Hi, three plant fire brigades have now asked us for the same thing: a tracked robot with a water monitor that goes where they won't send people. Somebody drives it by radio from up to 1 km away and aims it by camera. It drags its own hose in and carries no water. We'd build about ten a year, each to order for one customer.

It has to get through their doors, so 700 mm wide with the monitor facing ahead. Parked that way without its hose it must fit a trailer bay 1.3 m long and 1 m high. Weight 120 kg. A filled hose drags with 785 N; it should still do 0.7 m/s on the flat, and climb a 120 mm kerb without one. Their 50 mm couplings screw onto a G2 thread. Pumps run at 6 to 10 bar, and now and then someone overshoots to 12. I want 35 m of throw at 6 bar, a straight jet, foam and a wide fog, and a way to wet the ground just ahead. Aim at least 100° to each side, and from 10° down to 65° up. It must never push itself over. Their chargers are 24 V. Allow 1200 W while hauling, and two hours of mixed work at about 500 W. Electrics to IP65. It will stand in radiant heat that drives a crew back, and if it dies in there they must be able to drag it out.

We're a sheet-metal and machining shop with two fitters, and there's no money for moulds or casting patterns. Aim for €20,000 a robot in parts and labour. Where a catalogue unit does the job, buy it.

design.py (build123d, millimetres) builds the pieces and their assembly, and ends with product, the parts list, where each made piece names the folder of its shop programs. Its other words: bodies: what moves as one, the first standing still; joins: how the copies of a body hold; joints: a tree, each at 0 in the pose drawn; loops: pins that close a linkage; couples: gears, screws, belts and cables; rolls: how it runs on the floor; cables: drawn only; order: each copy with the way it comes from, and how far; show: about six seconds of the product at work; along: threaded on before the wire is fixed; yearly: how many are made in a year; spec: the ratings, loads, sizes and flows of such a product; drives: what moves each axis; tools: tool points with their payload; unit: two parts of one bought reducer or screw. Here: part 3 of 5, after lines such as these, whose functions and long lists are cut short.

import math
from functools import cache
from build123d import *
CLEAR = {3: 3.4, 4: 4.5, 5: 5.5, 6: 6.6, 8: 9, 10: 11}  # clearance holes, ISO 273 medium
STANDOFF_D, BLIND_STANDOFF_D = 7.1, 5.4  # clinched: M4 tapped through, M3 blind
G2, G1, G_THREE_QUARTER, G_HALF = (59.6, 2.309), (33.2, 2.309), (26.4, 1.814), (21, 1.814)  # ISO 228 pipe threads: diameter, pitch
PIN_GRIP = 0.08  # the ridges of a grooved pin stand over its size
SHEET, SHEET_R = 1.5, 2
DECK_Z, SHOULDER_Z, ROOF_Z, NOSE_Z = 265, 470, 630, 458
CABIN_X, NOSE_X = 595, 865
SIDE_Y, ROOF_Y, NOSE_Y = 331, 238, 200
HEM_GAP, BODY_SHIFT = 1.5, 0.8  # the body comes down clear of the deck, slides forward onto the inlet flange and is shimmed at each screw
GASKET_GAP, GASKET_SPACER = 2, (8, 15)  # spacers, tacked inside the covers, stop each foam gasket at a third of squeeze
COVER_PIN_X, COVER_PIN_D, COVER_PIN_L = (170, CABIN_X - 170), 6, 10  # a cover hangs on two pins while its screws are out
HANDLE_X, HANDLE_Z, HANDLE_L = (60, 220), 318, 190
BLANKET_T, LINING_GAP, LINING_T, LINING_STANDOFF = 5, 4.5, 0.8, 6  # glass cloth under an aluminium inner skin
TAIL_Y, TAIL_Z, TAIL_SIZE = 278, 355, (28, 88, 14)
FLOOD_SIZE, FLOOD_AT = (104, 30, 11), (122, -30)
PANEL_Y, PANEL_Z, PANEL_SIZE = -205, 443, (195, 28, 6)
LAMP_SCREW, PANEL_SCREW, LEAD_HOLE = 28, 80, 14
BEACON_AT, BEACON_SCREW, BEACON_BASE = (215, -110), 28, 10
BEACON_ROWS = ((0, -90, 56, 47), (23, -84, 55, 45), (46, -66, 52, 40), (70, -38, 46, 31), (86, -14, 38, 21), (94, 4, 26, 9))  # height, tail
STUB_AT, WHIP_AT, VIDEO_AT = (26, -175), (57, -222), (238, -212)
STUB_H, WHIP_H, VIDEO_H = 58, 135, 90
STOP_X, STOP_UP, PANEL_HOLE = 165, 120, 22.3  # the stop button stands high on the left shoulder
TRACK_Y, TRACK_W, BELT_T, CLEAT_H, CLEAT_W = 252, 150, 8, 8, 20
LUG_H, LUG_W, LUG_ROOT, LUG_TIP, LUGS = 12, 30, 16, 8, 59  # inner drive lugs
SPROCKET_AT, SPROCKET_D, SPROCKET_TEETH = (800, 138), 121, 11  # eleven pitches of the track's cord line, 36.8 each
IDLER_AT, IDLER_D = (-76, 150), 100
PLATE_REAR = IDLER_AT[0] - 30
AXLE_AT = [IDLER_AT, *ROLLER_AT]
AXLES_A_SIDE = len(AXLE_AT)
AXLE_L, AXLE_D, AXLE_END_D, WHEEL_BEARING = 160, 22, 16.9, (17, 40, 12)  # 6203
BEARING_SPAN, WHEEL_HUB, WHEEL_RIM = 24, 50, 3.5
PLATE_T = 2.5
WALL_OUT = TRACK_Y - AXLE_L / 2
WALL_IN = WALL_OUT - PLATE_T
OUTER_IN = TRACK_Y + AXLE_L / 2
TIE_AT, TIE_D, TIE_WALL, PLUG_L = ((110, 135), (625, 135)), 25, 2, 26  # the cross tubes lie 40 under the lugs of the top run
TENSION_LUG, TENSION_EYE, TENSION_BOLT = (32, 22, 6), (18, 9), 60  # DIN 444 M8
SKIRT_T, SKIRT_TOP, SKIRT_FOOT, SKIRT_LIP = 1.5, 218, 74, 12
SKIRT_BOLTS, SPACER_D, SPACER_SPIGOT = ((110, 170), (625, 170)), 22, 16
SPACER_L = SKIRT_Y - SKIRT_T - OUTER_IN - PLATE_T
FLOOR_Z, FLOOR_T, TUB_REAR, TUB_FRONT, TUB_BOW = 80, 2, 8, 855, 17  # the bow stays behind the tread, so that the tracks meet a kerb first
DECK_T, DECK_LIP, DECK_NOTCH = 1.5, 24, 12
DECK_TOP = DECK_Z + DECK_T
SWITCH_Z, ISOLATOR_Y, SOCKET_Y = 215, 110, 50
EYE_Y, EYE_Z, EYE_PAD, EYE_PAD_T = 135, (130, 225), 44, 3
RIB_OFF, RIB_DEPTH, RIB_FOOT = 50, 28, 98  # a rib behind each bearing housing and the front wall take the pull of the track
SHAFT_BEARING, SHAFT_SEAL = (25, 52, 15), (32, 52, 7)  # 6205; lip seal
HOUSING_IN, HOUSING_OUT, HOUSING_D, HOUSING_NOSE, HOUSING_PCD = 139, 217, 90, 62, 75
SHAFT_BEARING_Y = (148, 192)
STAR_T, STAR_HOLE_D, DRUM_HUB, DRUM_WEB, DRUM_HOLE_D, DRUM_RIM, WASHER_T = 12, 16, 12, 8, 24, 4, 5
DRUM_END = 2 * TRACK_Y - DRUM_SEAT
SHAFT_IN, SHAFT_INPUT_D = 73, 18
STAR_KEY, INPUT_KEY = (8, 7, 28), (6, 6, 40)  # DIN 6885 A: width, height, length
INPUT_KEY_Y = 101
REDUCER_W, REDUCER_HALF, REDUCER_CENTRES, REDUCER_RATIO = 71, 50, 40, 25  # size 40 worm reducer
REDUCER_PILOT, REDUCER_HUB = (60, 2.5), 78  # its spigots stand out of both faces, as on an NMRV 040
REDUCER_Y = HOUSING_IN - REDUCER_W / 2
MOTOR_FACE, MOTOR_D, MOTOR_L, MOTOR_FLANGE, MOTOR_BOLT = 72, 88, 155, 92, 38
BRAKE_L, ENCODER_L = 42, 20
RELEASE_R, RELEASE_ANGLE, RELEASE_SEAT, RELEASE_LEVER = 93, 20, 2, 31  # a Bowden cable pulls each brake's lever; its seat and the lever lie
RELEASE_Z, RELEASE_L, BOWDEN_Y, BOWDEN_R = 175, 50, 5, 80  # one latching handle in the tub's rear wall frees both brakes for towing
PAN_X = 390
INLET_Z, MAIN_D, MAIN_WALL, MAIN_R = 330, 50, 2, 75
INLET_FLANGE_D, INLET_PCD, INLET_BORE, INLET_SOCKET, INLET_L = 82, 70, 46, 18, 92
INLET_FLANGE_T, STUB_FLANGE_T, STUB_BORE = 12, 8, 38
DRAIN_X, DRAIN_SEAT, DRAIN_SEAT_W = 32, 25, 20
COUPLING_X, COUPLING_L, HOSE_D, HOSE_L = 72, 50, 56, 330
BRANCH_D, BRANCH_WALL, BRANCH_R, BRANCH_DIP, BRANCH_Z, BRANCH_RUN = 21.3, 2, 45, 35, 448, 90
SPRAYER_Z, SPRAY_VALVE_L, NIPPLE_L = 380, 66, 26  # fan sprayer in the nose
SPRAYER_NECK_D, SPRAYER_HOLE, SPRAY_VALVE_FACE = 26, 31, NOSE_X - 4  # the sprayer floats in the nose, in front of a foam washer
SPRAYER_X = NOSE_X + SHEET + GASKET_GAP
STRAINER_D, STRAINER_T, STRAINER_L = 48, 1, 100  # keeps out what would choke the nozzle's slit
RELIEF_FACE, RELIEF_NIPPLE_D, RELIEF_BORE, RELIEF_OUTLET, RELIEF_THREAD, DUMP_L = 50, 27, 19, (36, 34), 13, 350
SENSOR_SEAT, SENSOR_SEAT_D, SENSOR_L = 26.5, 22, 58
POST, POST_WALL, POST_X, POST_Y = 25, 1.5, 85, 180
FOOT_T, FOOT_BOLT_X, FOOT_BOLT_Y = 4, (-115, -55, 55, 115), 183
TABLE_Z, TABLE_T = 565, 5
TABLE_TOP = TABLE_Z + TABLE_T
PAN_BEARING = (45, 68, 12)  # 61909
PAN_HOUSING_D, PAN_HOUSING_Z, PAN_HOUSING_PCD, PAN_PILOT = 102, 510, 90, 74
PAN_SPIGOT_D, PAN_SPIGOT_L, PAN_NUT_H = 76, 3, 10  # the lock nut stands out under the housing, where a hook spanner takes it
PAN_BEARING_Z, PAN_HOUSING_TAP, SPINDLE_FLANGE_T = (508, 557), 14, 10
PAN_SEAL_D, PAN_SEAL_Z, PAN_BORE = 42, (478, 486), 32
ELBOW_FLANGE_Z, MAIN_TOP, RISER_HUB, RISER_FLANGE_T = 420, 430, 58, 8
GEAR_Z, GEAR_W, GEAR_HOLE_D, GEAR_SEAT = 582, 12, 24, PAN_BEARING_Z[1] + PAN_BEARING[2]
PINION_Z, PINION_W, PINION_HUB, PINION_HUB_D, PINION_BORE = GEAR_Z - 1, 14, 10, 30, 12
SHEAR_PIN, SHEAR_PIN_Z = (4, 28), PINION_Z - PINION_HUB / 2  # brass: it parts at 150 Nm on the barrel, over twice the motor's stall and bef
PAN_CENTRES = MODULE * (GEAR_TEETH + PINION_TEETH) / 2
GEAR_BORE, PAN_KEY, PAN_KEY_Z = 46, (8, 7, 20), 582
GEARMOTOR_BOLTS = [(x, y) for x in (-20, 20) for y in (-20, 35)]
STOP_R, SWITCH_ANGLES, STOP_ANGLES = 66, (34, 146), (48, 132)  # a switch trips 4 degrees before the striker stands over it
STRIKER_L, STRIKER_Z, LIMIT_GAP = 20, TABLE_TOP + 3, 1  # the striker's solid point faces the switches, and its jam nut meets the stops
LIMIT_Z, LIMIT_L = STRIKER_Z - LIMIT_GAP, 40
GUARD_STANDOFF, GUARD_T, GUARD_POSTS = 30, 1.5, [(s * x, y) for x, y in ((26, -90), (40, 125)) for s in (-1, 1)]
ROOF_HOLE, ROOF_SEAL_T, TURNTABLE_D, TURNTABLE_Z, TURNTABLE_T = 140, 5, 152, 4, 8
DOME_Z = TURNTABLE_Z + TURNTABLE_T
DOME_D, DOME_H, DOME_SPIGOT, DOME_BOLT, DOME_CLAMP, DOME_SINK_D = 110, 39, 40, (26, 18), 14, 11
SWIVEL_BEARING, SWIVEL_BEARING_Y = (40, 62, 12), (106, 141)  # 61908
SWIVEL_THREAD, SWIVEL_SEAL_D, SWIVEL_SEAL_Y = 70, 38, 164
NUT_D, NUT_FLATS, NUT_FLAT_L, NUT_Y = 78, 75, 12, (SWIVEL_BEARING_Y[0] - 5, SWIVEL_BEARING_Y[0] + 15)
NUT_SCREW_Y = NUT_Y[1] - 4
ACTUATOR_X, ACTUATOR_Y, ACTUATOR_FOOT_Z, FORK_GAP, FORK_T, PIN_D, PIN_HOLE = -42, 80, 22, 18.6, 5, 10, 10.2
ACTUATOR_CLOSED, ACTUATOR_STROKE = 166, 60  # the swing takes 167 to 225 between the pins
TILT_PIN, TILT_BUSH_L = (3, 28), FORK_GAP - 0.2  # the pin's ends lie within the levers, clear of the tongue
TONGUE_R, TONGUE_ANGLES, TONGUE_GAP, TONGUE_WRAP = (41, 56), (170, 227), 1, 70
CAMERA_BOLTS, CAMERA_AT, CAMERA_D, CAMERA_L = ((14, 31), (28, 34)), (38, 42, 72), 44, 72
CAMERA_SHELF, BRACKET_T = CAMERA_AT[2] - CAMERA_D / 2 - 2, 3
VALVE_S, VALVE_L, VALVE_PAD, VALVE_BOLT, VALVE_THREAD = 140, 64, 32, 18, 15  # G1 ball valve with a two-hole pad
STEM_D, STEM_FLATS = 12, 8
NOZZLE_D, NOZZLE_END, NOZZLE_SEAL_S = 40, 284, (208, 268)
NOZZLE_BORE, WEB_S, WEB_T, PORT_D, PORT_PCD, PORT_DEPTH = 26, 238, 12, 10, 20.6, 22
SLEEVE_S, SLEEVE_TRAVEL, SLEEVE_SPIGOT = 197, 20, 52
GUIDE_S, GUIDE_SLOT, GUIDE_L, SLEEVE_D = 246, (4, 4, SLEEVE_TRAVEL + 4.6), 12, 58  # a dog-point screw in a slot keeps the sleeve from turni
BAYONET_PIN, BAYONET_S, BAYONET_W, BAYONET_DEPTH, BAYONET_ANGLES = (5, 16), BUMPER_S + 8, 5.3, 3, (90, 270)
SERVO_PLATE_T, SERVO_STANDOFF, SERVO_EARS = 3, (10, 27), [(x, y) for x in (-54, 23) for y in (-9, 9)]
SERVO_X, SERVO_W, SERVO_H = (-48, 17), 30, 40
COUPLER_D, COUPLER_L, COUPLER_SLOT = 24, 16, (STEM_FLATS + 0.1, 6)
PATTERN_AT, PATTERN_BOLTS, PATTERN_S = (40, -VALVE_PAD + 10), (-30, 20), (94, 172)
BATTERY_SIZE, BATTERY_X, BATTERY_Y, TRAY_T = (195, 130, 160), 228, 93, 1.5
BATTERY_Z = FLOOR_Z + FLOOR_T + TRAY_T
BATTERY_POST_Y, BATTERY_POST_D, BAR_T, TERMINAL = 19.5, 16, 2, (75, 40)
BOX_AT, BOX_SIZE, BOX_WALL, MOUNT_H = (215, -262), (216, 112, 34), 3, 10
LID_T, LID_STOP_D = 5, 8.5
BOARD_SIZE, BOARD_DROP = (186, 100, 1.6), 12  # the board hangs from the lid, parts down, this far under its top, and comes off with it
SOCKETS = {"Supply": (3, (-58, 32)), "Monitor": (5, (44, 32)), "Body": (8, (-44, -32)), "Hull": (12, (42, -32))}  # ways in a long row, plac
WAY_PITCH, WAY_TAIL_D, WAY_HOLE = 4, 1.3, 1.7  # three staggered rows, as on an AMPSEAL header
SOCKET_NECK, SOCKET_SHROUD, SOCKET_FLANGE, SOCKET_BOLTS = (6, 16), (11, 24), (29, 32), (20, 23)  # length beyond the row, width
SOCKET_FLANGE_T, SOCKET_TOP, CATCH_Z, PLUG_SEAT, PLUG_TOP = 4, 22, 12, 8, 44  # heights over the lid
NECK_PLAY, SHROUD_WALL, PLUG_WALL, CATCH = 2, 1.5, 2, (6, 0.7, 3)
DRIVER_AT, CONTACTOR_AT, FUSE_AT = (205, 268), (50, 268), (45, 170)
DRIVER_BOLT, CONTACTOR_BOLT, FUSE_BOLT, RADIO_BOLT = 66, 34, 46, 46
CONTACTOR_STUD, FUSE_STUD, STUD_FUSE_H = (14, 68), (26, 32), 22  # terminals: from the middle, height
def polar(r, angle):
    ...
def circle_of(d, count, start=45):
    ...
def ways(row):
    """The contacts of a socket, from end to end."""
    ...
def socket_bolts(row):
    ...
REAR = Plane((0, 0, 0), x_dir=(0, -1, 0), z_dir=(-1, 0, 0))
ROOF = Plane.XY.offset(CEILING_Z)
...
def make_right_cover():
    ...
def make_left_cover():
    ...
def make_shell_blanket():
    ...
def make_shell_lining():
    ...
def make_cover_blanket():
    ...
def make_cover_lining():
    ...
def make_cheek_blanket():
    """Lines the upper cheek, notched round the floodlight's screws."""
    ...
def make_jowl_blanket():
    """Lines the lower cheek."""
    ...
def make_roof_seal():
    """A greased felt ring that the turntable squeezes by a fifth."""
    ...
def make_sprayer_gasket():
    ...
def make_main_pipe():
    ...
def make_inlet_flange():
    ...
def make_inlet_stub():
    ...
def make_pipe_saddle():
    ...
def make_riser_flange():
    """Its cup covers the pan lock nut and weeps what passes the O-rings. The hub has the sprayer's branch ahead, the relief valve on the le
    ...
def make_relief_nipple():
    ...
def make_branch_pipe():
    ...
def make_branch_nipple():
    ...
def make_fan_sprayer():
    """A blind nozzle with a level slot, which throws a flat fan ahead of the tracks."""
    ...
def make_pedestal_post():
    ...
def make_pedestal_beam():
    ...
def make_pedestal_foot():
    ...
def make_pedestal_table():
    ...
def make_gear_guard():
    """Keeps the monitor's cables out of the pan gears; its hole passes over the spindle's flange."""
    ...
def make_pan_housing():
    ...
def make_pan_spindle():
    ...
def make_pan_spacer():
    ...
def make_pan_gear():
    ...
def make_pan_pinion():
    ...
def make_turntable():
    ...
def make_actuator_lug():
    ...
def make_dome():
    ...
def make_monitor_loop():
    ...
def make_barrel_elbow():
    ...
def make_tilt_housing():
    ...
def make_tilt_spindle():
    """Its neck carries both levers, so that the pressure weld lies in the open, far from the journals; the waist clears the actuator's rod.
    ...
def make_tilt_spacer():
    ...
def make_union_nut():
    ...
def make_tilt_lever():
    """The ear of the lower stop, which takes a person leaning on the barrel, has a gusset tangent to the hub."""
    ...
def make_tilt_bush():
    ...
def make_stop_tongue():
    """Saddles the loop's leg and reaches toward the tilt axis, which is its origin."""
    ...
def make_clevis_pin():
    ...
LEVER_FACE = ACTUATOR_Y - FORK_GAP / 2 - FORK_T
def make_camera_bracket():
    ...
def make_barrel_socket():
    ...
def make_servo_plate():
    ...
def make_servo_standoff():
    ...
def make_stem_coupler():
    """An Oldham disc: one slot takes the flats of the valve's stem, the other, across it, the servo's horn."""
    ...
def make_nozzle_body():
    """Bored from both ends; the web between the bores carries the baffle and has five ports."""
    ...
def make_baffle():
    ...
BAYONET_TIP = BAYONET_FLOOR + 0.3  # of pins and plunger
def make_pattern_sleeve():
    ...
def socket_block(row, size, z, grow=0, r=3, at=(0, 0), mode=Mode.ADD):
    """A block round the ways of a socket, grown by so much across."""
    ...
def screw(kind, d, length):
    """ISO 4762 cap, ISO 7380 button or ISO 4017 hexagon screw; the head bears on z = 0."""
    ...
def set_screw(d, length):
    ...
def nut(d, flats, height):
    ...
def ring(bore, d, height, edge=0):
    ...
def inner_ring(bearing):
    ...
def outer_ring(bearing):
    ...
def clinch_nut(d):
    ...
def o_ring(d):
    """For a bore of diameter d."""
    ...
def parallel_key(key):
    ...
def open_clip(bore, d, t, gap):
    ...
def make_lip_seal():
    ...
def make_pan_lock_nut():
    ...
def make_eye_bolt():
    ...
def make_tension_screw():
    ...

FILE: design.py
def board_socket(row):
    """Its flange seals on the lid, at z = 0. A rib in the shroud and the catch outside it take the plug one way round only."""
    face, (width, reach, height) = -SOCKET_SHROUD[1] / 2, CATCH
    with BuildPart() as part:
        socket_block(row, SOCKET_FLANGE, (0, SOCKET_FLANGE_T))
        socket_block(row, SOCKET_NECK, (-BOARD_DROP, 0))
        socket_block(row, SOCKET_SHROUD, (SOCKET_FLANGE_T, SOCKET_TOP))
        socket_block(row, SOCKET_SHROUD, (PLUG_SEAT, SOCKET_TOP), -2 * SHROUD_WALL, mode=CUT)
        block(about(2), (-face - 2 * SHROUD_WALL, -face), (PLUG_SEAT, SOCKET_TOP))
        extrude(Plane.YZ * Face(Wire.make_polygon([(face, CATCH_Z), (face - reach, CATCH_Z), (face, CATCH_Z + height)])), width / 2, both=True)
        rod(WAY_TAIL_D, -BOARD_DROP - 3, -BOARD_DROP, ways(row))
        pierce(CLEAR[3], socket_bolts(row), span=(0, SOCKET_FLANGE_T))
    return part.part


def socket_plug(row):
    """Each core has a sealed way of its own; the hood on top clamps the jackets. The latch is an arm of its skirt."""
    face, (width, _, height), skirt = -SOCKET_SHROUD[1] / 2, CATCH, (PLUG_SEAT, SOCKET_TOP)
    with BuildPart() as part:
        socket_block(row, SOCKET_SHROUD, (PLUG_SEAT, PLUG_TOP - 10), 2 * PLUG_WALL)
        socket_block(row, SOCKET_SHROUD, (PLUG_TOP - 10, PLUG_TOP))
        socket_block(row, SOCKET_SHROUD, skirt, 0.2, mode=CUT)
        socket_block(row, SOCKET_SHROUD, (PLUG_SEAT + 1, SOCKET_TOP), -2 * SHROUD_WALL - 0.2)
        block(about(2.4), (-face - 2 * SHROUD_WALL - 0.2, -face), skirt, mode=CUT)
        for s in SIDES:
            block(about(1, s * width), (face - PLUG_WALL, face), skirt, mode=CUT)
        block(about(width + 0.4), (face - PLUG_WALL, face), (CATCH_Z - 0.05, CATCH_Z + height), mode=CUT)
    return part.part


def pin(d, length):
    with BuildPart() as part:
        revolve(half_section((0, 0), (d, 0, 0), (d, length, d / 6), (0, length)), Axis.Z)
    return part.part


def make_guide_screw():
    with BuildPart() as part:
        revolve(half_section((0, 0), (GUIDE_SLOT[0] - 0.1, 0, 0.2), (GUIDE_SLOT[0] - 0.1, 3.2), (6, 3.2), (6, GUIDE_L, 0), (0, GUIDE_L)), Axis.Z)
        hexagon(3, GUIDE_L - 3.5, GUIDE_L, mode=CUT)
    return part.part


def make_roof_gland():
    with BuildPart() as part:
        revolve(half_section((5.4, -6), (8, -6), (8, 4), (11, 4), (11, 11), (8, 14), (5.4, 14), edge=0), Axis.Z)
        hexagon(11, 0, 3)
        pierce(5.4, [(0, 0)])
    return part.part


@cache
def blind_standoff(length, depth):
    with BuildPart() as part:
        rod(BLIND_STANDOFF_D, 0, length)
        pierce(3, [(0, 0)], span=(length - depth, length))
    return part.part


def make_rubber_mount():
    with BuildPart() as part:
        rod(15, 0, MOUNT_H)
        rod(4, -8, 0)
        pierce(4, [(0, 0)], span=(MOUNT_H - 6.5, MOUNT_H))
    return part.part


# ---------------------------------------------------------------- Bought: drives

def make_track():
    def cleat(place, *outline):
        return place * Face(Wire.make_polygon([*outline, *[(-x, y) for x, y in outline[::-1]]]))

    stations, half = track_stations(), BELT_T / 2
    with BuildPart() as track:
        extrude(Face(Wire(track_run(BELT_T)), [Wire(track_run(0))]), TRACK_W / 2, both=True)
        tread = [cleat(p, (CLEAT_W / 2, -1), (CLEAT_W / 2 - 2, -half - CLEAT_H + 0.01)) & Face(Wire(track_run(BELT_T + CLEAT_H))) for p in stations]
        for z0, z1 in ((-TRACK_W / 2, -31), (-23, 23), (31, TRACK_W / 2)):  # three rows of tread
            extrude([Pos(0, 0, z0) * f for c in tread for f in c.faces()], z1 - z0, dir=(0, 0, 1))
        extrude([Pos(0, 0, -LUG_W / 2) * cleat(p, (LUG_ROOT / 2, 1), (LUG_TIP / 2, half + LUG_H)) for p in stations], LUG_W, dir=(0, 0, 1))
    return track.part


def make_reducer_case():
    """Around its output, which lies along y; the worm stands behind it."""
    worm = [(-REDUCER_CENTRES, 0)]
    with BuildPart() as case:
        with BuildSketch(Plane.XZ):
            RectangleRounded(2 * REDUCER_HALF, 2 * REDUCER_HALF, 16)
        extrude(amount=REDUCER_W / 2, both=True)
        rod(REDUCER_PILOT[0], *about(REDUCER_W + 2 * REDUCER_PILOT[1]), plane=Plane.XZ)
        rod(58, -REDUCER_HALF, MOTOR_FACE - 10, worm)
        block(about(MOTOR_FLANGE, -REDUCER_CENTRES), about(MOTOR_FLANGE), (MOTOR_FACE - 10, MOTOR_FACE), 8)
        pierce(30.4, [(0, 0)], Plane.XZ, about(REDUCER_HUB))
        pierce(64.4, [(0, 0)], Plane.XZ, about(20.4))
        pierce(15.4, worm, span=(-40.2, MOTOR_FACE))
        pierce(20.4, worm, span=(MOTOR_FACE - 34.2, MOTOR_FACE))
        pierce(26.4, worm, span=(MOTOR_FACE - 20.2, MOTOR_FACE - 11.8))
        pierce(60, worm, span=(MOTOR_FACE - 2.5, MOTOR_FACE))
        pierce(6, [(x - REDUCER_CENTRES, y) for x, y in MOTOR_BOLTS], span=(MOTOR_FACE - 10, MOTOR_FACE))
        for s in SIDES:
            pierce(6, circle_of(HOUSING_PCD, 4), Plane.XZ, (s * REDUCER_W / 2, s * (REDUCER_W / 2 - 14)))
    return case.part


def make_reducer_wheel():
    with BuildPart() as part:
        rod(30, *about(REDUCER_HUB))
        rod(64, -10, 10)
        pierce(SHAFT_INPUT_D, [(0, 0)], span=about(REDUCER_HUB))
        keyway(SHAFT_INPUT_D, INPUT_KEY, *about(REDUCER_HUB))
    return part.part


def make_reducer_worm():
    with BuildPart() as part:
        rod(15, -40 - MOTOR_FACE, -34)
        rod(20, -34, -3)
        rod(26, -20, -12)
        pierce(11, [(0, 0)], span=(-26, 0))
        block((0, 7.3), about(4.04), (-26, 0), mode=CUT)
    return part.part


def make_motor_stator():
    with BuildPart() as motor:
        block(about(MOTOR_FLANGE), about(MOTOR_FLANGE), (0, 8), 8)
        rod(59.95, -2, 0)
        revolve(half_section((0, 8), (MOTOR_D, 8, 0), (MOTOR_D, MOTOR_L, 3), (0, MOTOR_L)), Axis.Z)
        block((-MOTOR_D / 2 - 14, 0), about(36), (MOTOR_L - 44, MOTOR_L - 8), 3)  # terminal box
        pierce(12.4, [(0, 0)], span=(-2, MOTOR_L))
        pierce(56, [(0, 0)], span=(24, MOTOR_L - 36))
        pierce(CLEAR[6], MOTOR_BOLTS)
    return motor.part


def make_motor_rotor():
    with BuildPart() as rotor:
        rod(11, -25, -2)
        block((0, 7), about(4), (-23, -5))
        rod(12, -2, MOTOR_L + BRAKE_L + 10)
        rod(55, 25, MOTOR_L - 37)
    return rotor.part


def make_motor_brake():
    with BuildPart() as brake:
        revolve(ring_section(12.4, 78, MOTOR_L, MOTOR_L + BRAKE_L, 2), Axis.Z)
        for z in (RELEASE_SEAT, RELEASE_LEVER):  # the cable's seat and the release lever
            block((-RELEASE_R - 7, -30), about(14), (MOTOR_L + z, MOTOR_L + z + 5), 3)
    return brake.part


def make_motor_encoder():
    base = MOTOR_L + BRAKE_L
    with BuildPart() as encoder:
        revolve(half_section((12.4, base, 0), (46, base, 0), (46, base + ENCODER_L, 2), (0, base + ENCODER_L), (0, base + 12), (12.4, base + 12)), Axis.Z)
    return encoder.part


def make_pan_gearmotor():
    with BuildPart() as motor:
        block(about(58), (-29, 50), (-40, 0), 8)
        rod(22, 0, 4)
        rod(48, -140, -50, [(4, -26)], Plane.XZ)
        rod(38, -156, -140, [(4, -26)], Plane.XZ)
        pierce(12.2, [(0, 0)], span=(-24.2, 4))
        pierce(5, GEARMOTOR_BOLTS, span=(-10, 0))
    return motor.part


def make_pan_motor_shaft():
    with BuildPart() as shaft:
        rod(PINION_BORE - 0.02, TABLE_Z - 24, PINION_Z + PINION_W)
        pierce(SHEAR_PIN[0], [(0, SHEAR_PIN_Z)], Plane.YZ, about(PINION_HUB_D))
    return shaft.part


def make_limit_switch():
    with BuildPart() as part:
        rod(8, -LIMIT_L, 0)
    return part.part


def eye_end(z0, z1):
    """A round eye on the origin and its shank."""
    rod(18, -9, 9, plane=Plane.XZ)
    block(about(16), about(18), (z0, z1))


def make_tilt_actuator():
    with BuildPart() as case:
        eye_end(0, 14)
        block(about(36), (-16, 50), (14, 42), 14)
        block(about(26), about(26), (42, ACTUATOR_CLOSED - 19), 5)
        rod(34, 42, 116, [(0, 32)])
        pierce(16.2, [(0, 0)], span=(45, ACTUATOR_CLOSED))
        pierce(PIN_D + 0.05, [(0, 0)], Plane.XZ, about(20))
    return case.part


def make_tilt_rod():
    with BuildPart() as part:
        eye_end(-12, 0)
        rod(16, 47 - ACTUATOR_CLOSED, -12)
        pierce(PIN_D + 0.05, [(0, 0)], Plane.XZ, about(20))
    return part.part


def valve_body(length, flats, belly, thread, depth, bore, ball):
    hexagon(flats, *about(length), Plane.YZ)
    rod(belly, *about(length / 2), plane=Plane.YZ)
    for s in SIDES:
        pierce(thread, [(0, 0)], Plane.YZ, (s * length / 2, s * (length / 2 - depth)))
    pierce(bore, [(0, 0)], Plane.YZ, about(length))
    Sphere(ball / 2 + 0.05, mode=CUT)


def make_nozzle_valve():
    with BuildPart() as valve:
        valve_body(VALVE_L, 42, 52, G1[0], VALVE_THREAD, 25, 38)
        block(about(28), about(2 * VALVE_BOLT + 11), (-VALVE_PAD, -21), 4)
        pierce(STEM_D + 0.1, [(0, 0)], span=(-VALVE_PAD, 0))
        pierce(5, [(0, s * VALVE_BOLT) for s in SIDES], span=(-VALVE_PAD, 9 - VALVE_PAD))
    return valve.part


SERVO_EAR_Z = -VALVE_PAD - SERVO_PLATE_T - SERVO_STANDOFF[1]
COUPLER_Z = -VALVE_PAD - SERVO_PLATE_T - 0.5 - COUPLER_L


def make_nozzle_valve_ball():
    end = COUPLER_Z + COUPLER_L - COUPLER_SLOT[1] + 0.2
    with BuildPart() as ball:
        Sphere(19)
        rod(STEM_D, end, -13)
        for s in SIDES:
            block(about(STEM_D), about(STEM_D - STEM_FLATS, s * STEM_D / 2), (end, end + COUPLER_SLOT[1] + 1), mode=CUT)
        pierce(25, [(0, 0)], Plane.YZ, about(40))
    return ball.part


def make_servo():
    with BuildPart() as servo:
        block(SERVO_X, about(SERVO_W), (SERVO_EAR_Z - SERVO_H, SERVO_EAR_Z + 8), 2)
        block((SERVO_EARS[0][0] - 4, SERVO_EARS[-1][0] + 4), about(SERVO_W - 1), (SERVO_EAR_Z - 2.5, SERVO_EAR_Z), 2)
        pierce(CLEAR[4], SERVO_EARS, span=(SERVO_EAR_Z - 3, SERVO_EAR_Z))
        pierce(8.1, [(0, 0)], span=(SERVO_EAR_Z, SERVO_EAR_Z + 8))
    return servo.part


def make_servo_shaft():
    """With its straight double horn."""
    top = COUPLER_Z + COUPLER_SLOT[1]
    with BuildPart() as shaft:
        rod(7.9, SERVO_EAR_Z + 0.1, top)
        block(about(STEM_FLATS), about(COUPLER_D), (top - 4, top), 2)
    return shaft.part


def make_pattern_actuator():
    y, z = PATTERN_AT
    with BuildPart() as case:
        with BuildSketch(Plane.YZ.offset(PATTERN_S[0])):
            with Locations(PATTERN_AT):
                RectangleRounded(18, 20, 3)
        extrude(amount=PATTERN_S[1] - PATTERN_S[0])
        pierce(9.1, [PATTERN_AT], Plane.YZ, (PATTERN_S[1] - 46, PATTERN_S[1]))
        pierce(4, [(VALVE_S + x, y) for x in PATTERN_BOLTS], span=(z - 10, z - 4.7))
    return case.part


def make_pattern_rod():
    with BuildPart() as part:
        rod(9, SLEEVE_S - 50, SLEEVE_S, [PATTERN_AT], Plane.YZ)
        pierce(4, [PATTERN_AT], Plane.YZ, (SLEEVE_S - 11, SLEEVE_S))
    return part.part


def make_sprayer_valve():
    with BuildPart() as valve:
        valve_body(SPRAY_VALVE_L, 28, 36, G_HALF[0], 15, 13, 23)
        rod(20, 14, 24)
        block((-44, 18), about(56), (24, 68), 8)
        pierce(7.1, [(0, 0)], span=(0, 40.1))
    return valve.part


def make_sprayer_ball():
    with BuildPart() as ball:
        Sphere(11.5)
        rod(7, 8, 40)
        pierce(13, [(0, 0)], Plane.XZ, about(30))
    return ball.part


# ---------------------------------------------------------------- Bought: fittings and electrics

def claws(z0, z1, start):
    with PolarLocations(42, 2, start):
        with Locations((0, 0, (z0 + z1) / 2)):
            Box(9, 20, z1 - z0)


COUPLING_FACE = COUPLING_X + COUPLING_L


def make_inlet_coupling():
    with BuildPart() as half:
        revolve(half_section((G2[0], COUPLING_X), (70, COUPLING_X, 2), (70, COUPLING_FACE - 18), (80, COUPLING_FACE - 14), (80, COUPLING_FACE), (44, COUPLING_FACE), (44, INLET_L), (G2[0], INLET_L)), Axis.Z)
        claws(COUPLING_FACE - 12, COUPLING_FACE + 12, 0)
        rod(80.4, COUPLING_FACE, COUPLING_FACE + 12, mode=CUT)
    return half.part


def make_hose_coupling():
    face, tail = COUPLING_FACE, HOSE_D - 5
    with BuildPart() as half:
        revolve(half_section((44, face), (80, face), (80, face + 14), (62, face + 22), (tail, face + 22), (tail, face + 70, 2), (44, face + 70)), Axis.Z)
        claws(face - 12, face + 12, 90)
        rod(80.4, face - 12, face, mode=CUT)
    return half.part


def make_strainer():
    """The frame of a conical strainer; its 2 mm mesh is left off."""
    mouth, tip = STUB_BORE - 3, 14
    with BuildPart() as part:
        revolve(half_section((STRAINER_D, 0), (STRAINER_D, -STRAINER_T), (mouth + 2, -STRAINER_T), (tip, -STRAINER_L), (0, -STRAINER_L), (0, 1 - STRAINER_L), (tip - 2, 1 - STRAINER_L), (mouth, 0), edge=0), Axis.Z)
        for i in SIDES:
            for k in SIDES:
                block(sorted((i * 2, i * mouth)), sorted((k * 2, k * mouth)), (6 - STRAINER_L, -6), mode=CUT)
    return part.part


def make_relief_valve():
    """An angle valve, drawn shut: inlet at z = 0, spring bonnet in line with it, outlet on +x."""
    middle, reach = RELIEF_OUTLET
    with BuildPart() as valve:
        hexagon(34, 0, 18)
        revolve(half_section((0, 18), (40, 18, 2), (40, 54, 2), (30, 54), (30, 104, 3), (0, 104)), Axis.Z)
        rod(34, 0, reach, [(0, middle)], Plane.YZ)
        pierce(G_THREE_QUARTER[0], [(0, 0)], span=(0, RELIEF_THREAD + 2))
        pierce(G_THREE_QUARTER[0], [(0, middle)], Plane.YZ, (reach - RELIEF_THREAD - 2, reach))
    return valve.part

def make_pressure_sensor():
    with BuildPart() as sensor:
        rod(10, -8, 0)
        hexagon(17, 0, 8)
        revolve(half_section((0, 8), (16, 8, 0), (16, SENSOR_L - 12, 2), (10, SENSOR_L - 12), (10, SENSOR_L), (0, SENSOR_L)), Axis.Z)
    return sensor.part


def make_drain_cock():
    with BuildPart() as cock:
        rod(10, -5, 0)
        hexagon(14, 0, 18)
        rod(8, 18, 28)
        rod(6, -16, 0, [(0, 10)], Plane.XZ)
        block(about(18), (12, 16), (7, 13))
    return cock.part


def lamp(length, width, height, reach, r):
    """A rounded housing with two tapped holes in its back."""
    with BuildPart() as part:
        block(about(length), about(width), (0, height), r)
        fillet(part.edges().group_by(Axis.Z)[-1], min(r - 1, height / 3))
        pierce(4, [(k * reach, 0) for k in SIDES], span=(0, min(height - 1, 8)))
    return part.part


def make_status_panel():
    length, width, height = PANEL_SIZE
    with BuildPart() as panel:
        add(lamp(length, width, height, PANEL_SCREW, 8))
        block((-66, -14), about(16), (height - 0.6, height), 2, CUT)  # charge display
        rod(8, height, height + 1, [(10 + 18 * k, 0) for k in range(4)])  # power, link, heat and fault lamps
    return panel.part


def drop(row):
    height, tail, front, half = row
    belly = front - min(half, front - tail - half) * 0.95
    outline = [(front, 0), (belly + 0.7 * (front - belly), 0.72 * half), (belly, half), (0.45 * belly + 0.55 * tail, 0.76 * half), (tail + 0.08 * (belly - tail), 0.3 * half), (tail, 0)]
    points = outline + [(x, -y) for x, y in outline[-2:0:-1]]
    return Face(Wire([Edge.make_spline([(x, y, height) for x, y in points], periodic=True, parameters=list(range(len(points) + 1)))]))


def make_beacon_base():
    with BuildPart() as base:
        extrude(drop(BEACON_ROWS[0]), BEACON_BASE, dir=(0, 0, 1))
        pierce(5, [(k * BEACON_SCREW, 0) for k in SIDES], span=(0, BEACON_BASE - 1))
    return base.part


def make_beacon_lens():
    with BuildPart() as lens:
        loft([drop(row) for row in BEACON_ROWS])
    return lens.part


def antenna(height):
    with BuildPart() as part:
        revolve(half_section((0, -12), (8, -12), (8, 0), (16, 0), (16, 4, 1), (9, 6), (6, 22), (4.5, height, 1), (0, height)), Axis.Z)
    return part.part


def make_handle():
    middle = sum(HANDLE_X) / 2
    with BuildPart() as handle:
        block(about(HANDLE_L), about(20), (10, 14), 5)
        for x in HANDLE_X:
            block(about(16, x - middle), about(16), (0, 10), 4)
        pierce(4, [(x - middle, 0) for x in HANDLE_X], span=(0, 10))
    return handle.part


def make_camera():
    x, y, z = CAMERA_AT
    with BuildPart() as camera:
        with Locations(Pos(x, y, z) * ALONG_X):
            add(Solid.revolve(half_section((0, -CAMERA_L / 2), (CAMERA_D - 14, -CAMERA_L / 2), (CAMERA_D, 10 - CAMERA_L / 2), (CAMERA_D, CAMERA_L / 2, 2), (CAMERA_D - 8, CAMERA_L / 2),
                                           (CAMERA_D - 8, CAMERA_L / 2 - 6), (0, CAMERA_L / 2 - 4)), 360, Axis.Z))
        block(about(30, x), about(14, y), (CAMERA_SHELF, CAMERA_SHELF + 6), 3)
        pierce(4, [(x + s * 9, y) for s in SIDES], span=(CAMERA_SHELF, CAMERA_SHELF + 8))
    return camera.part


def make_battery():
    length, width, height = BATTERY_SIZE
    with BuildPart() as battery:
        block(about(length), about(width), (0, height), 6)
        chamfer(battery.edges().group_by(Axis.Z)[0], 2)
        rod(16, height, height + 12, [(k * TERMINAL[0], TERMINAL[1]) for k in SIDES])
    return battery.part


def eared(length, width, height, reach):
    """A case on a foot with two screw holes along x."""
    block(about(2 * reach + 12), about(min(width, 30)), (0, 3), 4)
    block(about(length), about(width), (0, height), 4)
    pierce(CLEAR[4], [(k * reach, 0) for k in SIDES])


def terminals(foot, reach, top):
    """Two posts, tapped M6; their rubber boots are left off."""
    posts = [(k * reach, 0) for k in SIDES]
    rod(14, foot, top, posts)
    pierce(6, posts, span=(top - 9, top))


def make_traction_driver():
    with BuildPart() as driver:
        eared(118, 90, 26, DRIVER_BOLT)
        for k in range(7):
            block((-56, 56), about(2.5, -6 + 8 * k), (26, 42))
        block(about(112), (-44, -22), (26, 38))  # terminals
    return driver.part


def make_contactor():
    with BuildPart() as contactor:
        eared(52, 52, 54, CONTACTOR_BOLT)
        terminals(54, *CONTACTOR_STUD)
    return contactor.part


def make_fuse_holder():
    with BuildPart() as holder:
        eared(78, 30, 22, FUSE_BOLT)
        terminals(22, *FUSE_STUD)
    return holder.part


def make_stud_fuse():
    with BuildPart() as fuse:
        rod(6, -7, 0)
        hexagon(14, 0, 5)
        rod(14, 5, STUD_FUSE_H)
    return fuse.part


def make_radio():
    with BuildPart() as radio:
        eared(76, 56, 28, RADIO_BOLT)
        rod(8, 28, 36, [(k * 22, 0) for k in SIDES])
    return radio.part


def make_stop_button():
    with BuildPart() as button:
        revolve(half_section((0, -42), (22, -42), (22, 0), (30, 0), (30, 10), (20, 10), (20, 18), (40, 18), (40, 25), (30, 31), (0, 32)), Axis.Z)
    return button.part


def make_charge_socket():
    with BuildPart() as socket:
        revolve(half_section((0, -24), (22, -24), (22, 0), (30, 0), (30, 4), (26, 4), (26, 18, 2), (0, 18)), Axis.Z)
    return socket.part


def make_brake_release():
    """Pulled and given a quarter turn, it holds both brakes off."""
    with BuildPart() as handle:
        revolve(half_section((0, -RELEASE_L), (20, -RELEASE_L), (20, -20), (22, -20), (22, 0), (30, 0), (30, 4), (10, 4), (10, 36), (0, 36)), Axis.Z)
        rod(14, -35, 35, [(0, 36)], Plane.XZ)
    return handle.part


def make_isolator():
    with BuildPart() as isolator:
        revolve(half_section((0, -38), (54, -38, 2), (54, 0, 2), (22, 0), (22, 16), (0, 16)), Axis.Z)
        block(about(6), about(18), (16, 40), 2)
        rod(14, -52, -38, [(0, k * 14) for k in SIDES])
    return isolator.part


# ---------------------------------------------------------------- Assembly

def placed(piece, places):
    return [place * piece for place in places]


def up(z):
    return Pos(0, 0, z)


AXLES = [outward(s, x, z, TRACK_Y) for s in SIDES for x, z in AXLE_AT]
AXLE_ENDS = [axle * end for axle in AXLES for end in (FLIP, Location())]
IDLER_ENDS, ROLLER_ENDS = ([end * up(AXLE_L / 2 + PLATE_T) for k, end in enumerate(AXLE_ENDS) if bool(k // 2 % AXLES_A_SIDE) == roller] for roller in (False, True))
SHAFTS = [outward(s, *SPROCKET_AT) * Rot(0, 0, -s * STAR_PHASE) for s in SIDES]
HOUSINGS = [outward(s, *SPROCKET_AT) for s in SIDES]
MOTORS = [Pos(MOTOR_X, s * REDUCER_Y, MOTOR_Z) for s in SIDES]
TIE_ENDS = [outward(s, x, z, OUTER_IN) for s in SIDES for x, z in TIE_AT]
SPACERS = [outward(s, x, z, OUTER_IN + PLATE_T) for s in SIDES for x, z in SKIRT_BOLTS]
HEMS = [on(p, *at) for p, at in END_SCREWS] + [f * on(SIDE, *at) for f in FLANKS for at in HEM_SCREWS]
TENSION_EYES = [Pos((end * up(TENSION_EYE[1] / 2)).position) * ALONG_X for end in IDLER_ENDS]
LUGS_AT = [eye * up(PLATE_REAR - IDLER_AT[0]) * FLIP for eye in TENSION_EYES]
TUB_ENDS = [Pos(TUB_REAR, s * EYE_Y, EYE_Z[0]) * Rot(0, -90, 0) * Rot(0, 0, 90) for s in SIDES] + [Pos(TUB_FRONT, s * EYE_Y, EYE_Z[1]) * ALONG_X for s in SIDES]
ISOLATOR, SOCKET = (Pos(TUB_REAR, y, SWITCH_Z) * Rot(0, -90, 0) for y in (ISOLATOR_Y, SOCKET_Y))
RELEASE = Pos(TUB_REAR, 0, RELEASE_Z) * Rot(0, -90, 0)
BRAKES = [motor * Rot(0, 0, s * RELEASE_ANGLE) for motor, s in zip(MOTORS, SIDES)]
STOP = OTHER_SIDE * on(SLOPE, CABIN_X - STOP_X, STOP_UP, COVER_OFF + SHEET)
RELIEF, SENSOR = outward(1, PAN_X, BRANCH_Z) * Rot(0, 0, 90), outward(-1, PAN_X, BRANCH_Z, SENSOR_SEAT)
SOCKET_AT = {name: LID * Pos(*at, LID_T) for name, (_, at) in SOCKETS.items()}
STUD_FUSES = [Pos(x, y + side * reach, DECK_TOP + top) for (x, y), (reach, top), side in ((CONTACTOR_AT, CONTACTOR_STUD, -1), (CONTACTOR_AT, CONTACTOR_STUD, 1), (FUSE_AT, FUSE_STUD, 1))]
BATTERIES = [Pos(BATTERY_X, s * BATTERY_Y, BATTERY_Z) * Rot(0, 0, 90 + 90 * s) for s in SIDES]
TILT_AXIS, SWIVEL_AXIS, NOZZLE = BARREL * ALONG_Y, SWIVEL * ALONG_Y, BARREL * ALONG_X
FORK = [ACTUATOR_Y + s * (FORK_GAP + FORK_T) / 2 for s in SIDES]
FOOT_PIN = TURRET * Pos(ACTUATOR_X, LEVER_FACE + FORK_GAP + 2 * FORK_T, ACTUATOR_FOOT_Z) * ALONG_Y
ROD_PIN, *STOP_SCREWS = (BARREL * Pos(x, y, z) * ALONG_Y for (x, z), y in ((LEVER_EYE, ACTUATOR_Y), *((at, FORK[1]) for at in TILT_STOPS)))
BAYONET_PINS = [NOZZLE * Rot(0, 0, a) * Pos(BAYONET_TIP + BAYONET_PIN[1], 0, BAYONET_S) * ALONG_X for a in BAYONET_ANGLES]
ACROSS = Rot(0, 0, 90)

if __name__ == "__main__":
    assembly = Compound(children=[
        Location() * make_tub_floor(),  # Tub floor-1
        *placed(make_tub_side(), [Pos(0, s * (WALL_IN + PLATE_T / 2) + PLATE_T / 2, 0) * UPRIGHT for s in SIDES]),  # Tub side
        *placed(make_wall_rib(), [Plane((SPROCKET_AT[0] - RIB_OFF, s * WALL_IN, 0), x_dir=(0, -s, 0), z_dir=(-s, 0, 0)).location for s in SIDES]),  # Wall rib
        *placed(make_eye_pad(), [end * FLIP * up(FLOOR_T) for end in TUB_ENDS]),  # Eye pad
        Location() * make_deck(),  # Deck-1
        *placed(make_cross_tube(), [outward(1, *at) for at in TIE_AT]),  # Cross tube
        *placed(make_tube_plug(), TIE_ENDS),  # Tube plug
        *placed(make_tension_lug(), LUGS_AT),  # Tension lug
        *placed(make_tension_screw(), TENSION_EYES),  # Tension screw
        *placed(nut(8, 13, 9.2), [lug * up(TENSION_LUG[2]) for lug in LUGS_AT]),  # Tension nut
        *placed(clinch_nut(6), [Pos(*at, DECK_Z) * FLIP for at in FOOT_BOLTS + SADDLE_BOLTS]),  # Deck nut
        *placed(clinch_nut(4), [Pos(*at, DECK_Z) * FLIP for at in BOX_MOUNTS + UNIT_BOLTS]),  # Small deck nut
        *placed(clinch_nut(6), [hem * up(-HEM_GAP - DECK_T) * FLIP for hem in HEMS]),  # Hem nut
        *placed(make_hem_shim(), [hem * up(-HEM_GAP) for hem in HEMS]),  # Hem shim
        *placed(make_eye_bolt(), TUB_ENDS),  # Eye bolt
        *placed(nut(10, 16, 11.4), [end * FLIP * up(FLOOR_T + EYE_PAD_T) for end in TUB_ENDS]),  # Eye nut

        *placed(make_track(), [Pos(0, s * TRACK_Y, 0) * UPRIGHT for s in SIDES]),  # Track
        *placed(make_idler(), AXLES[::AXLES_A_SIDE]),  # Idler
        *placed(make_road_roller(), [axle for k, axle in enumerate(AXLES) if k % AXLES_A_SIDE]),  # Road roller
        *placed(make_axle(), AXLES),  # Axle
        *placed(inner_ring(WHEEL_BEARING), [end * up(BEARING_SPAN / 2) for end in AXLE_ENDS]),  # Wheel bearing inner
        *placed(outer_ring(WHEEL_BEARING), [end * up(BEARING_SPAN / 2) for end in AXLE_ENDS]),  # Wheel bearing outer
        *placed(open_clip(16.2, 21, 1, 4), [end * up(BEARING_SPAN / 2 + WHEEL_BEARING[2]) for end in AXLE_ENDS]),  # Axle circlip
        *placed(ring(8.4, 16, 1.6), ROLLER_ENDS),  # Axle washer
        *placed(screw("hex", 8, 20), [end * up(1.6) for end in ROLLER_ENDS]),  # Axle bolt
        *placed(screw("hex", 8, 25), [end * up(TENSION_EYE[1]) for end in IDLER_ENDS]),  # Idler bolt
        *placed(make_outer_plate(), [Pos(0, s * (OUTER_IN + PLATE_T / 2) + PLATE_T / 2, 0) * UPRIGHT for s in SIDES]),  # Outer plate
        *placed(screw("button", 10, 25), [end * up(PLATE_T) for end in TIE_ENDS]),  # Tie bolt
        *placed(make_skirt_spacer(), SPACERS),  # Skirt spacer
        Location() * make_right_skirt(),  # Right skirt-1
        Location() * make_left_skirt(),  # Left skirt-1
        *placed(screw("button", 10, 16), [spacer * up(SPACER_L + SKIRT_T) for spacer in SPACERS]),  # Skirt bolt

        *placed(make_bearing_housing(), HOUSINGS),  # Bearing housing
        *placed(make_sprocket_shaft(), SHAFTS),  # Sprocket shaft
        *placed(inner_ring(SHAFT_BEARING), [shaft * up(y) for shaft in SHAFTS for y in SHAFT_BEARING_Y]),  # Shaft bearing inner
        *placed(outer_ring(SHAFT_BEARING), [shaft * up(y) for shaft in SHAFTS for y in SHAFT_BEARING_Y]),  # Shaft bearing outer
        *placed(make_lip_seal(), [housing * up(HOUSING_OUT - SHAFT_SEAL[2] - 1) for housing in HOUSINGS]),  # Lip seal
        *placed(open_clip(23.9, 31, 1.2, 5), [shaft * up(SHAFT_BEARING_Y[0] - 1.2) for shaft in SHAFTS]),  # Shaft circlip
        *placed(parallel_key(STAR_KEY), [shaft * Pos(key_floor(STAR_KEY, SHAFT_BEARING[0]), 0, TRACK_Y) for shaft in SHAFTS]),  # Sprocket key
        *placed(parallel_key(INPUT_KEY), [shaft * Pos(key_floor(INPUT_KEY, SHAFT_INPUT_D), 0, INPUT_KEY_Y) for shaft in SHAFTS]),  # Reducer key
        *placed(make_sprocket_star(), [shaft * up(TRACK_Y) for shaft in SHAFTS]),  # Sprocket star
        *placed(make_sprocket_drum(), [shaft * up(TRACK_Y) * end for shaft in SHAFTS for end in (FLIP, Location())]),  # Sprocket drum
        *placed(make_shaft_washer(), [shaft * up(DRUM_END) for shaft in SHAFTS]),  # Shaft washer
        *placed(screw("hex", 10, 25), [shaft * up(DRUM_END + WASHER_T) for shaft in SHAFTS]),  # Shaft bolt
        *placed(screw("cap", 6, 45), [housing * Pos(*at, WALL_OUT) for housing in HOUSINGS for at in circle_of(HOUSING_PCD, 4)]),  # Reducer screw
        *placed(make_reducer_case(), [Pos(SPROCKET_AT[0], s * REDUCER_Y, SPROCKET_AT[1]) for s in SIDES]),  # Reducer case
        *placed(make_reducer_wheel(), [shaft * up(REDUCER_Y) for shaft in SHAFTS]),  # Reducer wheel
        *placed(make_reducer_worm(), MOTORS),  # Reducer worm
        *placed(make_motor_stator(), MOTORS),  # Motor stator
        *placed(make_motor_rotor(), MOTORS),  # Motor rotor
        *placed(make_motor_brake(), BRAKES),  # Motor brake
        *placed(make_motor_encoder(), MOTORS),  # Motor encoder
        *placed(screw("cap", 6, 16), [motor * Pos(*at, 8) for motor in MOTORS for at in MOTOR_BOLTS]),  # Motor screw

        Location() * make_shell(),  # Shell-1
        *placed(make_side_wall(), FLANKS),  # Side wall
        Location() * make_right_cheek(),  # Right cheek-1
        Location() * make_left_cheek(),  # Left cheek-1
        *placed(clinch_nut(6), [f * on(p, *at, 0, True) for f in FLANKS for p, at in JAMB_SCREWS]),  # Jamb nut
        *placed(pin(COVER_PIN_D, COVER_PIN_L), [f * on(SLOPE, *at) for f in FLANKS for at in COVER_PINS]),  # Cover pin
        *placed(blind_standoff(LINING_STANDOFF, 4), [on(p, *at, SHEET, True) for p, at in SHELL_STUDS] + [f * on(p, *at, COVER_OFF + SHEET, True) for f in FLANKS for p, at in COVER_STUDS]),  # Lining standoff
        Location() * make_shell_blanket(),  # Shell blanket-1
        Location() * make_shell_lining(),  # Shell lining-1
        *placed(make_cheek_blanket(), [on(cheek_plane(s), 0, 0, -BLANKET_T / 2, s > 0) for s in SIDES]),  # Cheek blanket
        *placed(make_jowl_blanket(), [on(jowl_plane(s), 0, 0, -BLANKET_T / 2, s > 0) for s in SIDES]),  # Jowl blanket
        *placed(screw("button", 3, 4), [on(p, *at, -LINING_GAP - LINING_T, True) for p, at in SHELL_STUDS] + [f * on(p, *at, COVER_OFF - LINING_GAP - LINING_T, True) for f in FLANKS for p, at in COVER_STUDS]),  # Lining screw
        *placed(screw("button", 6, 10), [hem * up(SHEET) for hem in HEMS]),  # Shell screw
        *placed(make_cover_gasket(), FLANKS),  # Cover gasket
        *placed(ring(*GASKET_SPACER, GASKET_GAP), [f * on(p, *at, SHEET) for f in FLANKS for p, at in JAMB_SCREWS]),  # Gasket spacer
        Location() * make_right_cover(),  # Right cover-1
        Location() * make_left_cover(),  # Left cover-1
        *placed(make_cover_blanket(), FLANKS),  # Cover blanket
        *placed(make_cover_lining(), FLANKS),  # Cover lining
        *placed(screw("button", 6, 12), [f * on(p, *at, COVER_OFF + SHEET) for f in FLANKS for p, at in JAMB_SCREWS]),  # Cover screw
        *placed(make_handle(), [outward(s, sum(HANDLE_X) / 2, HANDLE_Z, SIDE_Y + COVER_OFF + SHEET) for s in SIDES]),  # Handle
        *placed(screw("cap", 4, 8), [outward(s, x, HANDLE_Z, SIDE_Y + COVER_OFF) * FLIP for s in SIDES for x in HANDLE_X]),  # Handle screw
        Pos(PAN_X, 0, ROOF_Z) * make_roof_seal(),  # Roof seal-1
        *placed(lamp(TAIL_SIZE[1], TAIL_SIZE[0], TAIL_SIZE[2], LAMP_SCREW, 8), [on(REAR, *at, SHEET) * ACROSS for at in TAILS]),  # Tail lamp
        *placed(lamp(*FLOOD_SIZE, LAMP_SCREW, 9), [on(*at, SHEET) for at in FLOODS]),  # Floodlight
        on(REAR, -PANEL_Y, PANEL_Z, SHEET) * make_status_panel(),  # Status panel-1
        *placed(screw("cap", 4, 6), [on(REAR, *at, 0, True) for at in TAIL_SCREWS + PANEL_SCREWS] + [on(p, u + k * LAMP_SCREW, v, 0, True) for p, u, v in FLOODS for k in SIDES]),  # Lamp screw
        Pos(*BEACON_AT, ROOF_Z) * make_beacon_base(),  # Beacon base-1
        Pos(*BEACON_AT, ROOF_Z + BEACON_BASE) * make_beacon_lens(),  # Beacon lens-1
        *placed(screw("cap", 5, 8), [on(ROOF, *at, 0, True) for at in BEACON_SCREWS]),  # Beacon screw
        Pos(*STUB_AT, ROOF_Z) * antenna(STUB_H),  # Telemetry antenna-1
        Pos(*WHIP_AT, ROOF_Z) * antenna(WHIP_H),  # Control antenna-1
        Pos(*VIDEO_AT, ROOF_Z) * antenna(VIDEO_H),  # Video antenna-1
        *placed(nut(8, 13, 4), [on(ROOF, *at, 0, True) for at in ANTENNAS] + [PAN_AXIS * Pos(*polar(STOP_R, a), TABLE_Z) * FLIP for a in SWITCH_ANGLES]),  # Fine nut

        Location() * make_main_pipe(),  # Main pipe-1
        INLET * make_inlet_flange(),  # Inlet flange-1
        INLET * make_inlet_stub(),  # Inlet stub-1
        INLET * up(-9) * o_ring(INLET_BORE),  # Inlet O-ring-1
        *placed(screw("cap", 6, 20), [INLET * Pos(*at, SHEET + STUB_FLANGE_T) for at in circle_of(INLET_PCD, 4)]),  # Inlet screw
        Pos(-DRAIN_X, 0, INLET_Z - DRAIN_SEAT) * FLIP * make_drain_cock(),  # Drain cock-1
        INLET * up(INLET_L) * make_strainer(),  # Strainer-1
        INLET * make_inlet_coupling(),  # Inlet coupling-1
        INLET * make_hose_coupling(),  # Hose coupling-1
        INLET * up(COUPLING_FACE + 22) * ring(HOSE_D - 5, HOSE_D, HOSE_L),  # Hose-1
        Location() * make_pipe_saddle(),  # Pipe saddle-1
        *placed(screw("cap", 6, 12), [Pos(*at, DECK_TOP + FOOT_T) for at in FOOT_BOLTS] + [Pos(*at, DECK_TOP + PLATE_T) for at in SADDLE_BOLTS]),  # Pedestal screw
        PAN_AXIS * make_riser_flange(),  # Riser flange-1
        RELIEF * make_relief_nipple(),  # Relief nipple-1
        RELIEF * up(RELIEF_FACE) * make_relief_valve(),  # Relief valve-1
        Pos(*DUMP_AT, BRANCH_Z - RELIEF_OUTLET[1] + RELIEF_THREAD - DUMP_L) * ring(21, G_THREE_QUARTER[0], DUMP_L, 0.5),  # Dump pipe-1
        SENSOR * make_pressure_sensor(),  # Pressure sensor-1
        Location() * make_branch_pipe(),  # Branch pipe-1
        Pos(SPRAY_VALVE_FACE - SPRAY_VALVE_L, 0, SPRAYER_Z) * ALONG_X * make_branch_nipple(),  # Branch nipple-1
        SPRAY_VALVE * make_sprayer_valve(),  # Sprayer valve-1
        SPRAY_VALVE * make_sprayer_ball(),  # Sprayer valve ball-1
        Pos(SPRAYER_X, 0, SPRAYER_Z) * ALONG_X * make_fan_sprayer(),  # Fan sprayer-1
        Pos(NOSE_X + SHEET, 0, SPRAYER_Z) * ALONG_X * make_sprayer_gasket(),  # Sprayer gasket-1

        *placed(make_pedestal_foot(), [Pos(PAN_X, s * POST_Y, DECK_TOP) * Rot(0, 0, 90 - 90 * s) for s in SIDES]),  # Pedestal foot
        *placed(make_pedestal_post(), [Pos(PAN_X + k * POST_X, s * POST_Y, DECK_TOP + FOOT_T) * Rot(0, 0, 90 * s) for k in SIDES for s in SIDES]),  # Pedestal post
        *placed(make_pedestal_beam(), [Plane((PAN_X + k * POST_X, -POST_Y, TABLE_Z - POST / 2), x_dir=(0, 0, 1), z_dir=(0, 1, 0)).location for k in SIDES]),  # Pedestal beam
        PAN_AXIS * up(TABLE_Z) * make_pedestal_table(),  # Pedestal table-1
        PAN_AXIS * make_pan_housing(),  # Pan housing-1
        *placed(screw("cap", 6, 16), [PAN_AXIS * Pos(*at, TABLE_TOP) for at in circle_of(PAN_HOUSING_PCD, 4, 0)]),  # Housing screw
        *placed(screw("cap", 6, 20), [PAN_AXIS * Pos(*at, PAN_HOUSING_Z - RISER_FLANGE_T) * FLIP for at in circle_of(PAN_HOUSING_PCD, 4)]),  # Riser screw
        *placed(inner_ring(PAN_BEARING), [SPINDLE * up(z) for z in PAN_BEARING_Z]),  # Pan bearing inner
        *placed(outer_ring(PAN_BEARING), [SPINDLE * up(z) for z in PAN_BEARING_Z]),  # Pan bearing outer
        SPINDLE * make_pan_spindle(),  # Pan spindle-1
        SPINDLE * make_pan_spacer(),  # Pan spacer-1
        SPINDLE * up(PAN_BEARING_Z[0] - PAN_NUT_H) * make_pan_lock_nut(),  # Pan lock nut-1
        *placed(o_ring(PAN_SEAL_D), [SPINDLE * up(z) for z in PAN_SEAL_Z]),  # Pan O-ring
        SPINDLE * Pos(key_floor(PAN_KEY, GEAR_BORE), 0, PAN_KEY_Z) * parallel_key(PAN_KEY),  # Pan key-1
        SPINDLE * make_pan_gear(),  # Pan gear-1
        SPINDLE * Pos(0, -STOP_R, STRIKER_Z + STRIKER_L) * set_screw(8, STRIKER_L),  # Pan striker-1
        *placed(screw("cap", 8, 12), [PAN_AXIS * Pos(*polar(STOP_R, a), TABLE_TOP) for a in STOP_ANGLES]),  # Pan stop
        *placed(nut(8, 13, 6.8), [PAN_AXIS * Pos(*polar(STOP_R, a), TABLE_Z) * FLIP for a in STOP_ANGLES] + [SPINDLE * Pos(0, -STOP_R, GEAR_Z) * FLIP]),  # Stop nut
        *placed(make_limit_switch(), [PAN_AXIS * Pos(*polar(STOP_R, a), LIMIT_Z) for a in SWITCH_ANGLES]),  # Limit switch
        Pos(PAN_X, PAN_CENTRES, TABLE_Z) * make_pan_gearmotor(),  # Pan gearmotor-1
        PINION * make_pan_motor_shaft(),  # Pan motor shaft-1
        PINION * make_pan_pinion(),  # Pan pinion-1
        PINION * Pos(-SHEAR_PIN[1] / 2, 0, SHEAR_PIN_Z) * ALONG_X * pin(SHEAR_PIN[0] + PIN_GRIP, SHEAR_PIN[1]),  # Shear pin-1
        *placed(screw("cap", 5, 12), [Pos(PAN_X + x, PAN_CENTRES + y, TABLE_TOP) for x, y in GEARMOTOR_BOLTS]),  # Gearmotor screw
        PAN_AXIS * up(TABLE_TOP + GUARD_STANDOFF - GUARD_T) * make_gear_guard(),  # Gear guard-1
        *placed(ring(4, STANDOFF_D, GUARD_STANDOFF), [PAN_AXIS * Pos(*at, TABLE_TOP + GUARD_STANDOFF) * FLIP for at in GUARD_POSTS]),  # Guard standoff
        *placed(screw("cap", 4, 10), [PAN_AXIS * Pos(*at, TABLE_Z) * FLIP for at in GUARD_POSTS]),  # Guard screw

        TURRET * up(TURNTABLE_Z) * make_turntable(),  # Turntable-1
        *placed(make_actuator_lug(), [TURRET * Pos(ACTUATOR_X, y, ACTUATOR_FOOT_Z) * UPRIGHT for y in FORK]),  # Actuator lug
        *placed(make_roof_gland(), [TURRET * Pos(*at, DOME_Z) for at in ROOF_GLANDS]),  # Roof gland
        TURRET * up(DOME_Z) * make_dome(),  # Dome-1
        *placed(o_ring(DOME_SPIGOT), [TURRET * up(TURNTABLE_Z - 9)] + [NOZZLE * up(s) for s in NOZZLE_SEAL_S]),  # O-ring 36
        *placed(screw("cap", 6, 30), [TURRET * Pos(*at, DOME_Z + DOME_CLAMP) for at in DOME_BOLTS]),  # Dome screw
        TURRET * make_monitor_loop(),  # Monitor loop-1
        SWIVEL * Pos(0, FORK[1] + FORK_T + TONGUE_GAP, 0) * UPRIGHT * make_stop_tongue(),  # Stop tongue-1
        SWIVEL_AXIS * make_tilt_housing(),  # Tilt housing-1
        SWIVEL_AXIS * make_union_nut(),  # Union nut-1

        SWIVEL_AXIS * Pos(0, -NUT_D / 2, NUT_SCREW_Y) * UPRIGHT * set_screw(4, 4),  # Nut set screw-1
        SWIVEL_AXIS * make_tilt_spacer(),  # Tilt spacer-1
        *placed(inner_ring(SWIVEL_BEARING), [TILT_AXIS * up(y) for y in SWIVEL_BEARING_Y]),  # Tilt bearing inner
        *placed(outer_ring(SWIVEL_BEARING), [TILT_AXIS * up(y) for y in SWIVEL_BEARING_Y]),  # Tilt bearing outer
        TILT_AXIS * make_tilt_spindle(),  # Tilt spindle-1
        TILT_AXIS * up(SWIVEL_BEARING_Y[1] + SWIVEL_BEARING[2]) * ring(38, 43.4, 1.5),  # Tilt retaining ring-1
        TILT_AXIS * up(SWIVEL_SEAL_Y) * o_ring(SWIVEL_SEAL_D),  # Tilt O-ring-1
        BARREL * make_barrel_elbow(),  # Barrel elbow-1
        *placed(make_tilt_lever(), [BARREL * Pos(0, y, 0) * UPRIGHT for y in FORK]),  # Tilt lever
        ACTUATOR * make_tilt_actuator(),  # Tilt actuator-1
        ACTUATOR * up(ROD_EYE.length) * make_tilt_rod(),  # Tilt actuator rod-1
        FOOT_PIN * make_clevis_pin(),  # Clevis pin-1
        FOOT_PIN * up(-FORK_GAP - 2 * FORK_T - 1.3) * open_clip(8, 16, 1, 6.5),  # Pin clip-1
        ROD_PIN * make_tilt_bush(),  # Tilt bush-1
        ROD_PIN * up(-TILT_PIN[1] / 2) * pin(TILT_PIN[0] + PIN_GRIP, TILT_PIN[1]),  # Tilt shear pin-1
        *placed(screw("cap", 8, 12), [stop * up(FORK_T / 2) for stop in STOP_SCREWS]),  # Tilt stop
        *placed(nut(8, 13, 6.8), [stop * FLIP * up(FORK_T / 2) for stop in STOP_SCREWS]),  # Tilt stop nut
        BARREL * make_camera_bracket(),  # Camera bracket-1
        BARREL * make_camera(),  # Camera-1
        *placed(screw("cap", 4, 8), [BARREL * Pos(CAMERA_AT[0] + s * 9, CAMERA_AT[1], CAMERA_SHELF - BRACKET_T) * FLIP for s in SIDES]),  # Camera screw
        *placed(screw("cap", 4, 8), [BARREL * Pos(x, LEVER_FACE - BRACKET_T, z) * UPRIGHT for x, z in CAMERA_BOLTS]),  # Bracket screw

        NOZZLE * make_barrel_socket(),  # Barrel socket-1
        VALVE * make_nozzle_valve(),  # Nozzle valve-1
        VALVE * make_nozzle_valve_ball(),  # Nozzle valve ball-1
        VALVE * up(-VALVE_PAD - SERVO_PLATE_T) * make_servo_plate(),  # Servo plate-1
        *placed(screw("cap", 5, 10), [VALVE * Pos(0, s * VALVE_BOLT, -VALVE_PAD - SERVO_PLATE_T) * FLIP for s in SIDES]),  # Valve screw
        *placed(make_servo_standoff(), [VALVE * Pos(*at, SERVO_EAR_Z) for at in SERVO_EARS]),  # Servo standoff
        *placed(screw("button", 4, 10), [VALVE * Pos(*at, -VALVE_PAD) for at in SERVO_EARS]),  # Standoff screw
        VALVE * up(COUPLER_Z) * make_stem_coupler(),  # Stem coupler-1
        VALVE * make_servo(),  # Servo-1
        VALVE * make_servo_shaft(),  # Servo shaft-1
        *placed(screw("cap", 4, 10), [VALVE * Pos(*at, SERVO_EAR_Z - 2.5) * FLIP for at in SERVO_EARS]),  # Servo screw
        BARREL * make_pattern_actuator(),  # Pattern actuator-1
        BARREL * make_pattern_rod(),  # Pattern actuator rod-1
        *placed(screw("cap", 4, 8), [VALVE * Pos(x, PATTERN_AT[0], -VALVE_PAD - SERVO_PLATE_T) * FLIP for x in PATTERN_BOLTS]),  # Actuator screw
        NOZZLE * make_nozzle_body(),  # Nozzle body-1
        NOZZLE * make_baffle(),  # Baffle-1
        NOZZLE * up(WEB_S) * FLIP * screw("cap", 5, 20),  # Baffle screw-1
        NOZZLE * make_pattern_sleeve(),  # Pattern sleeve-1
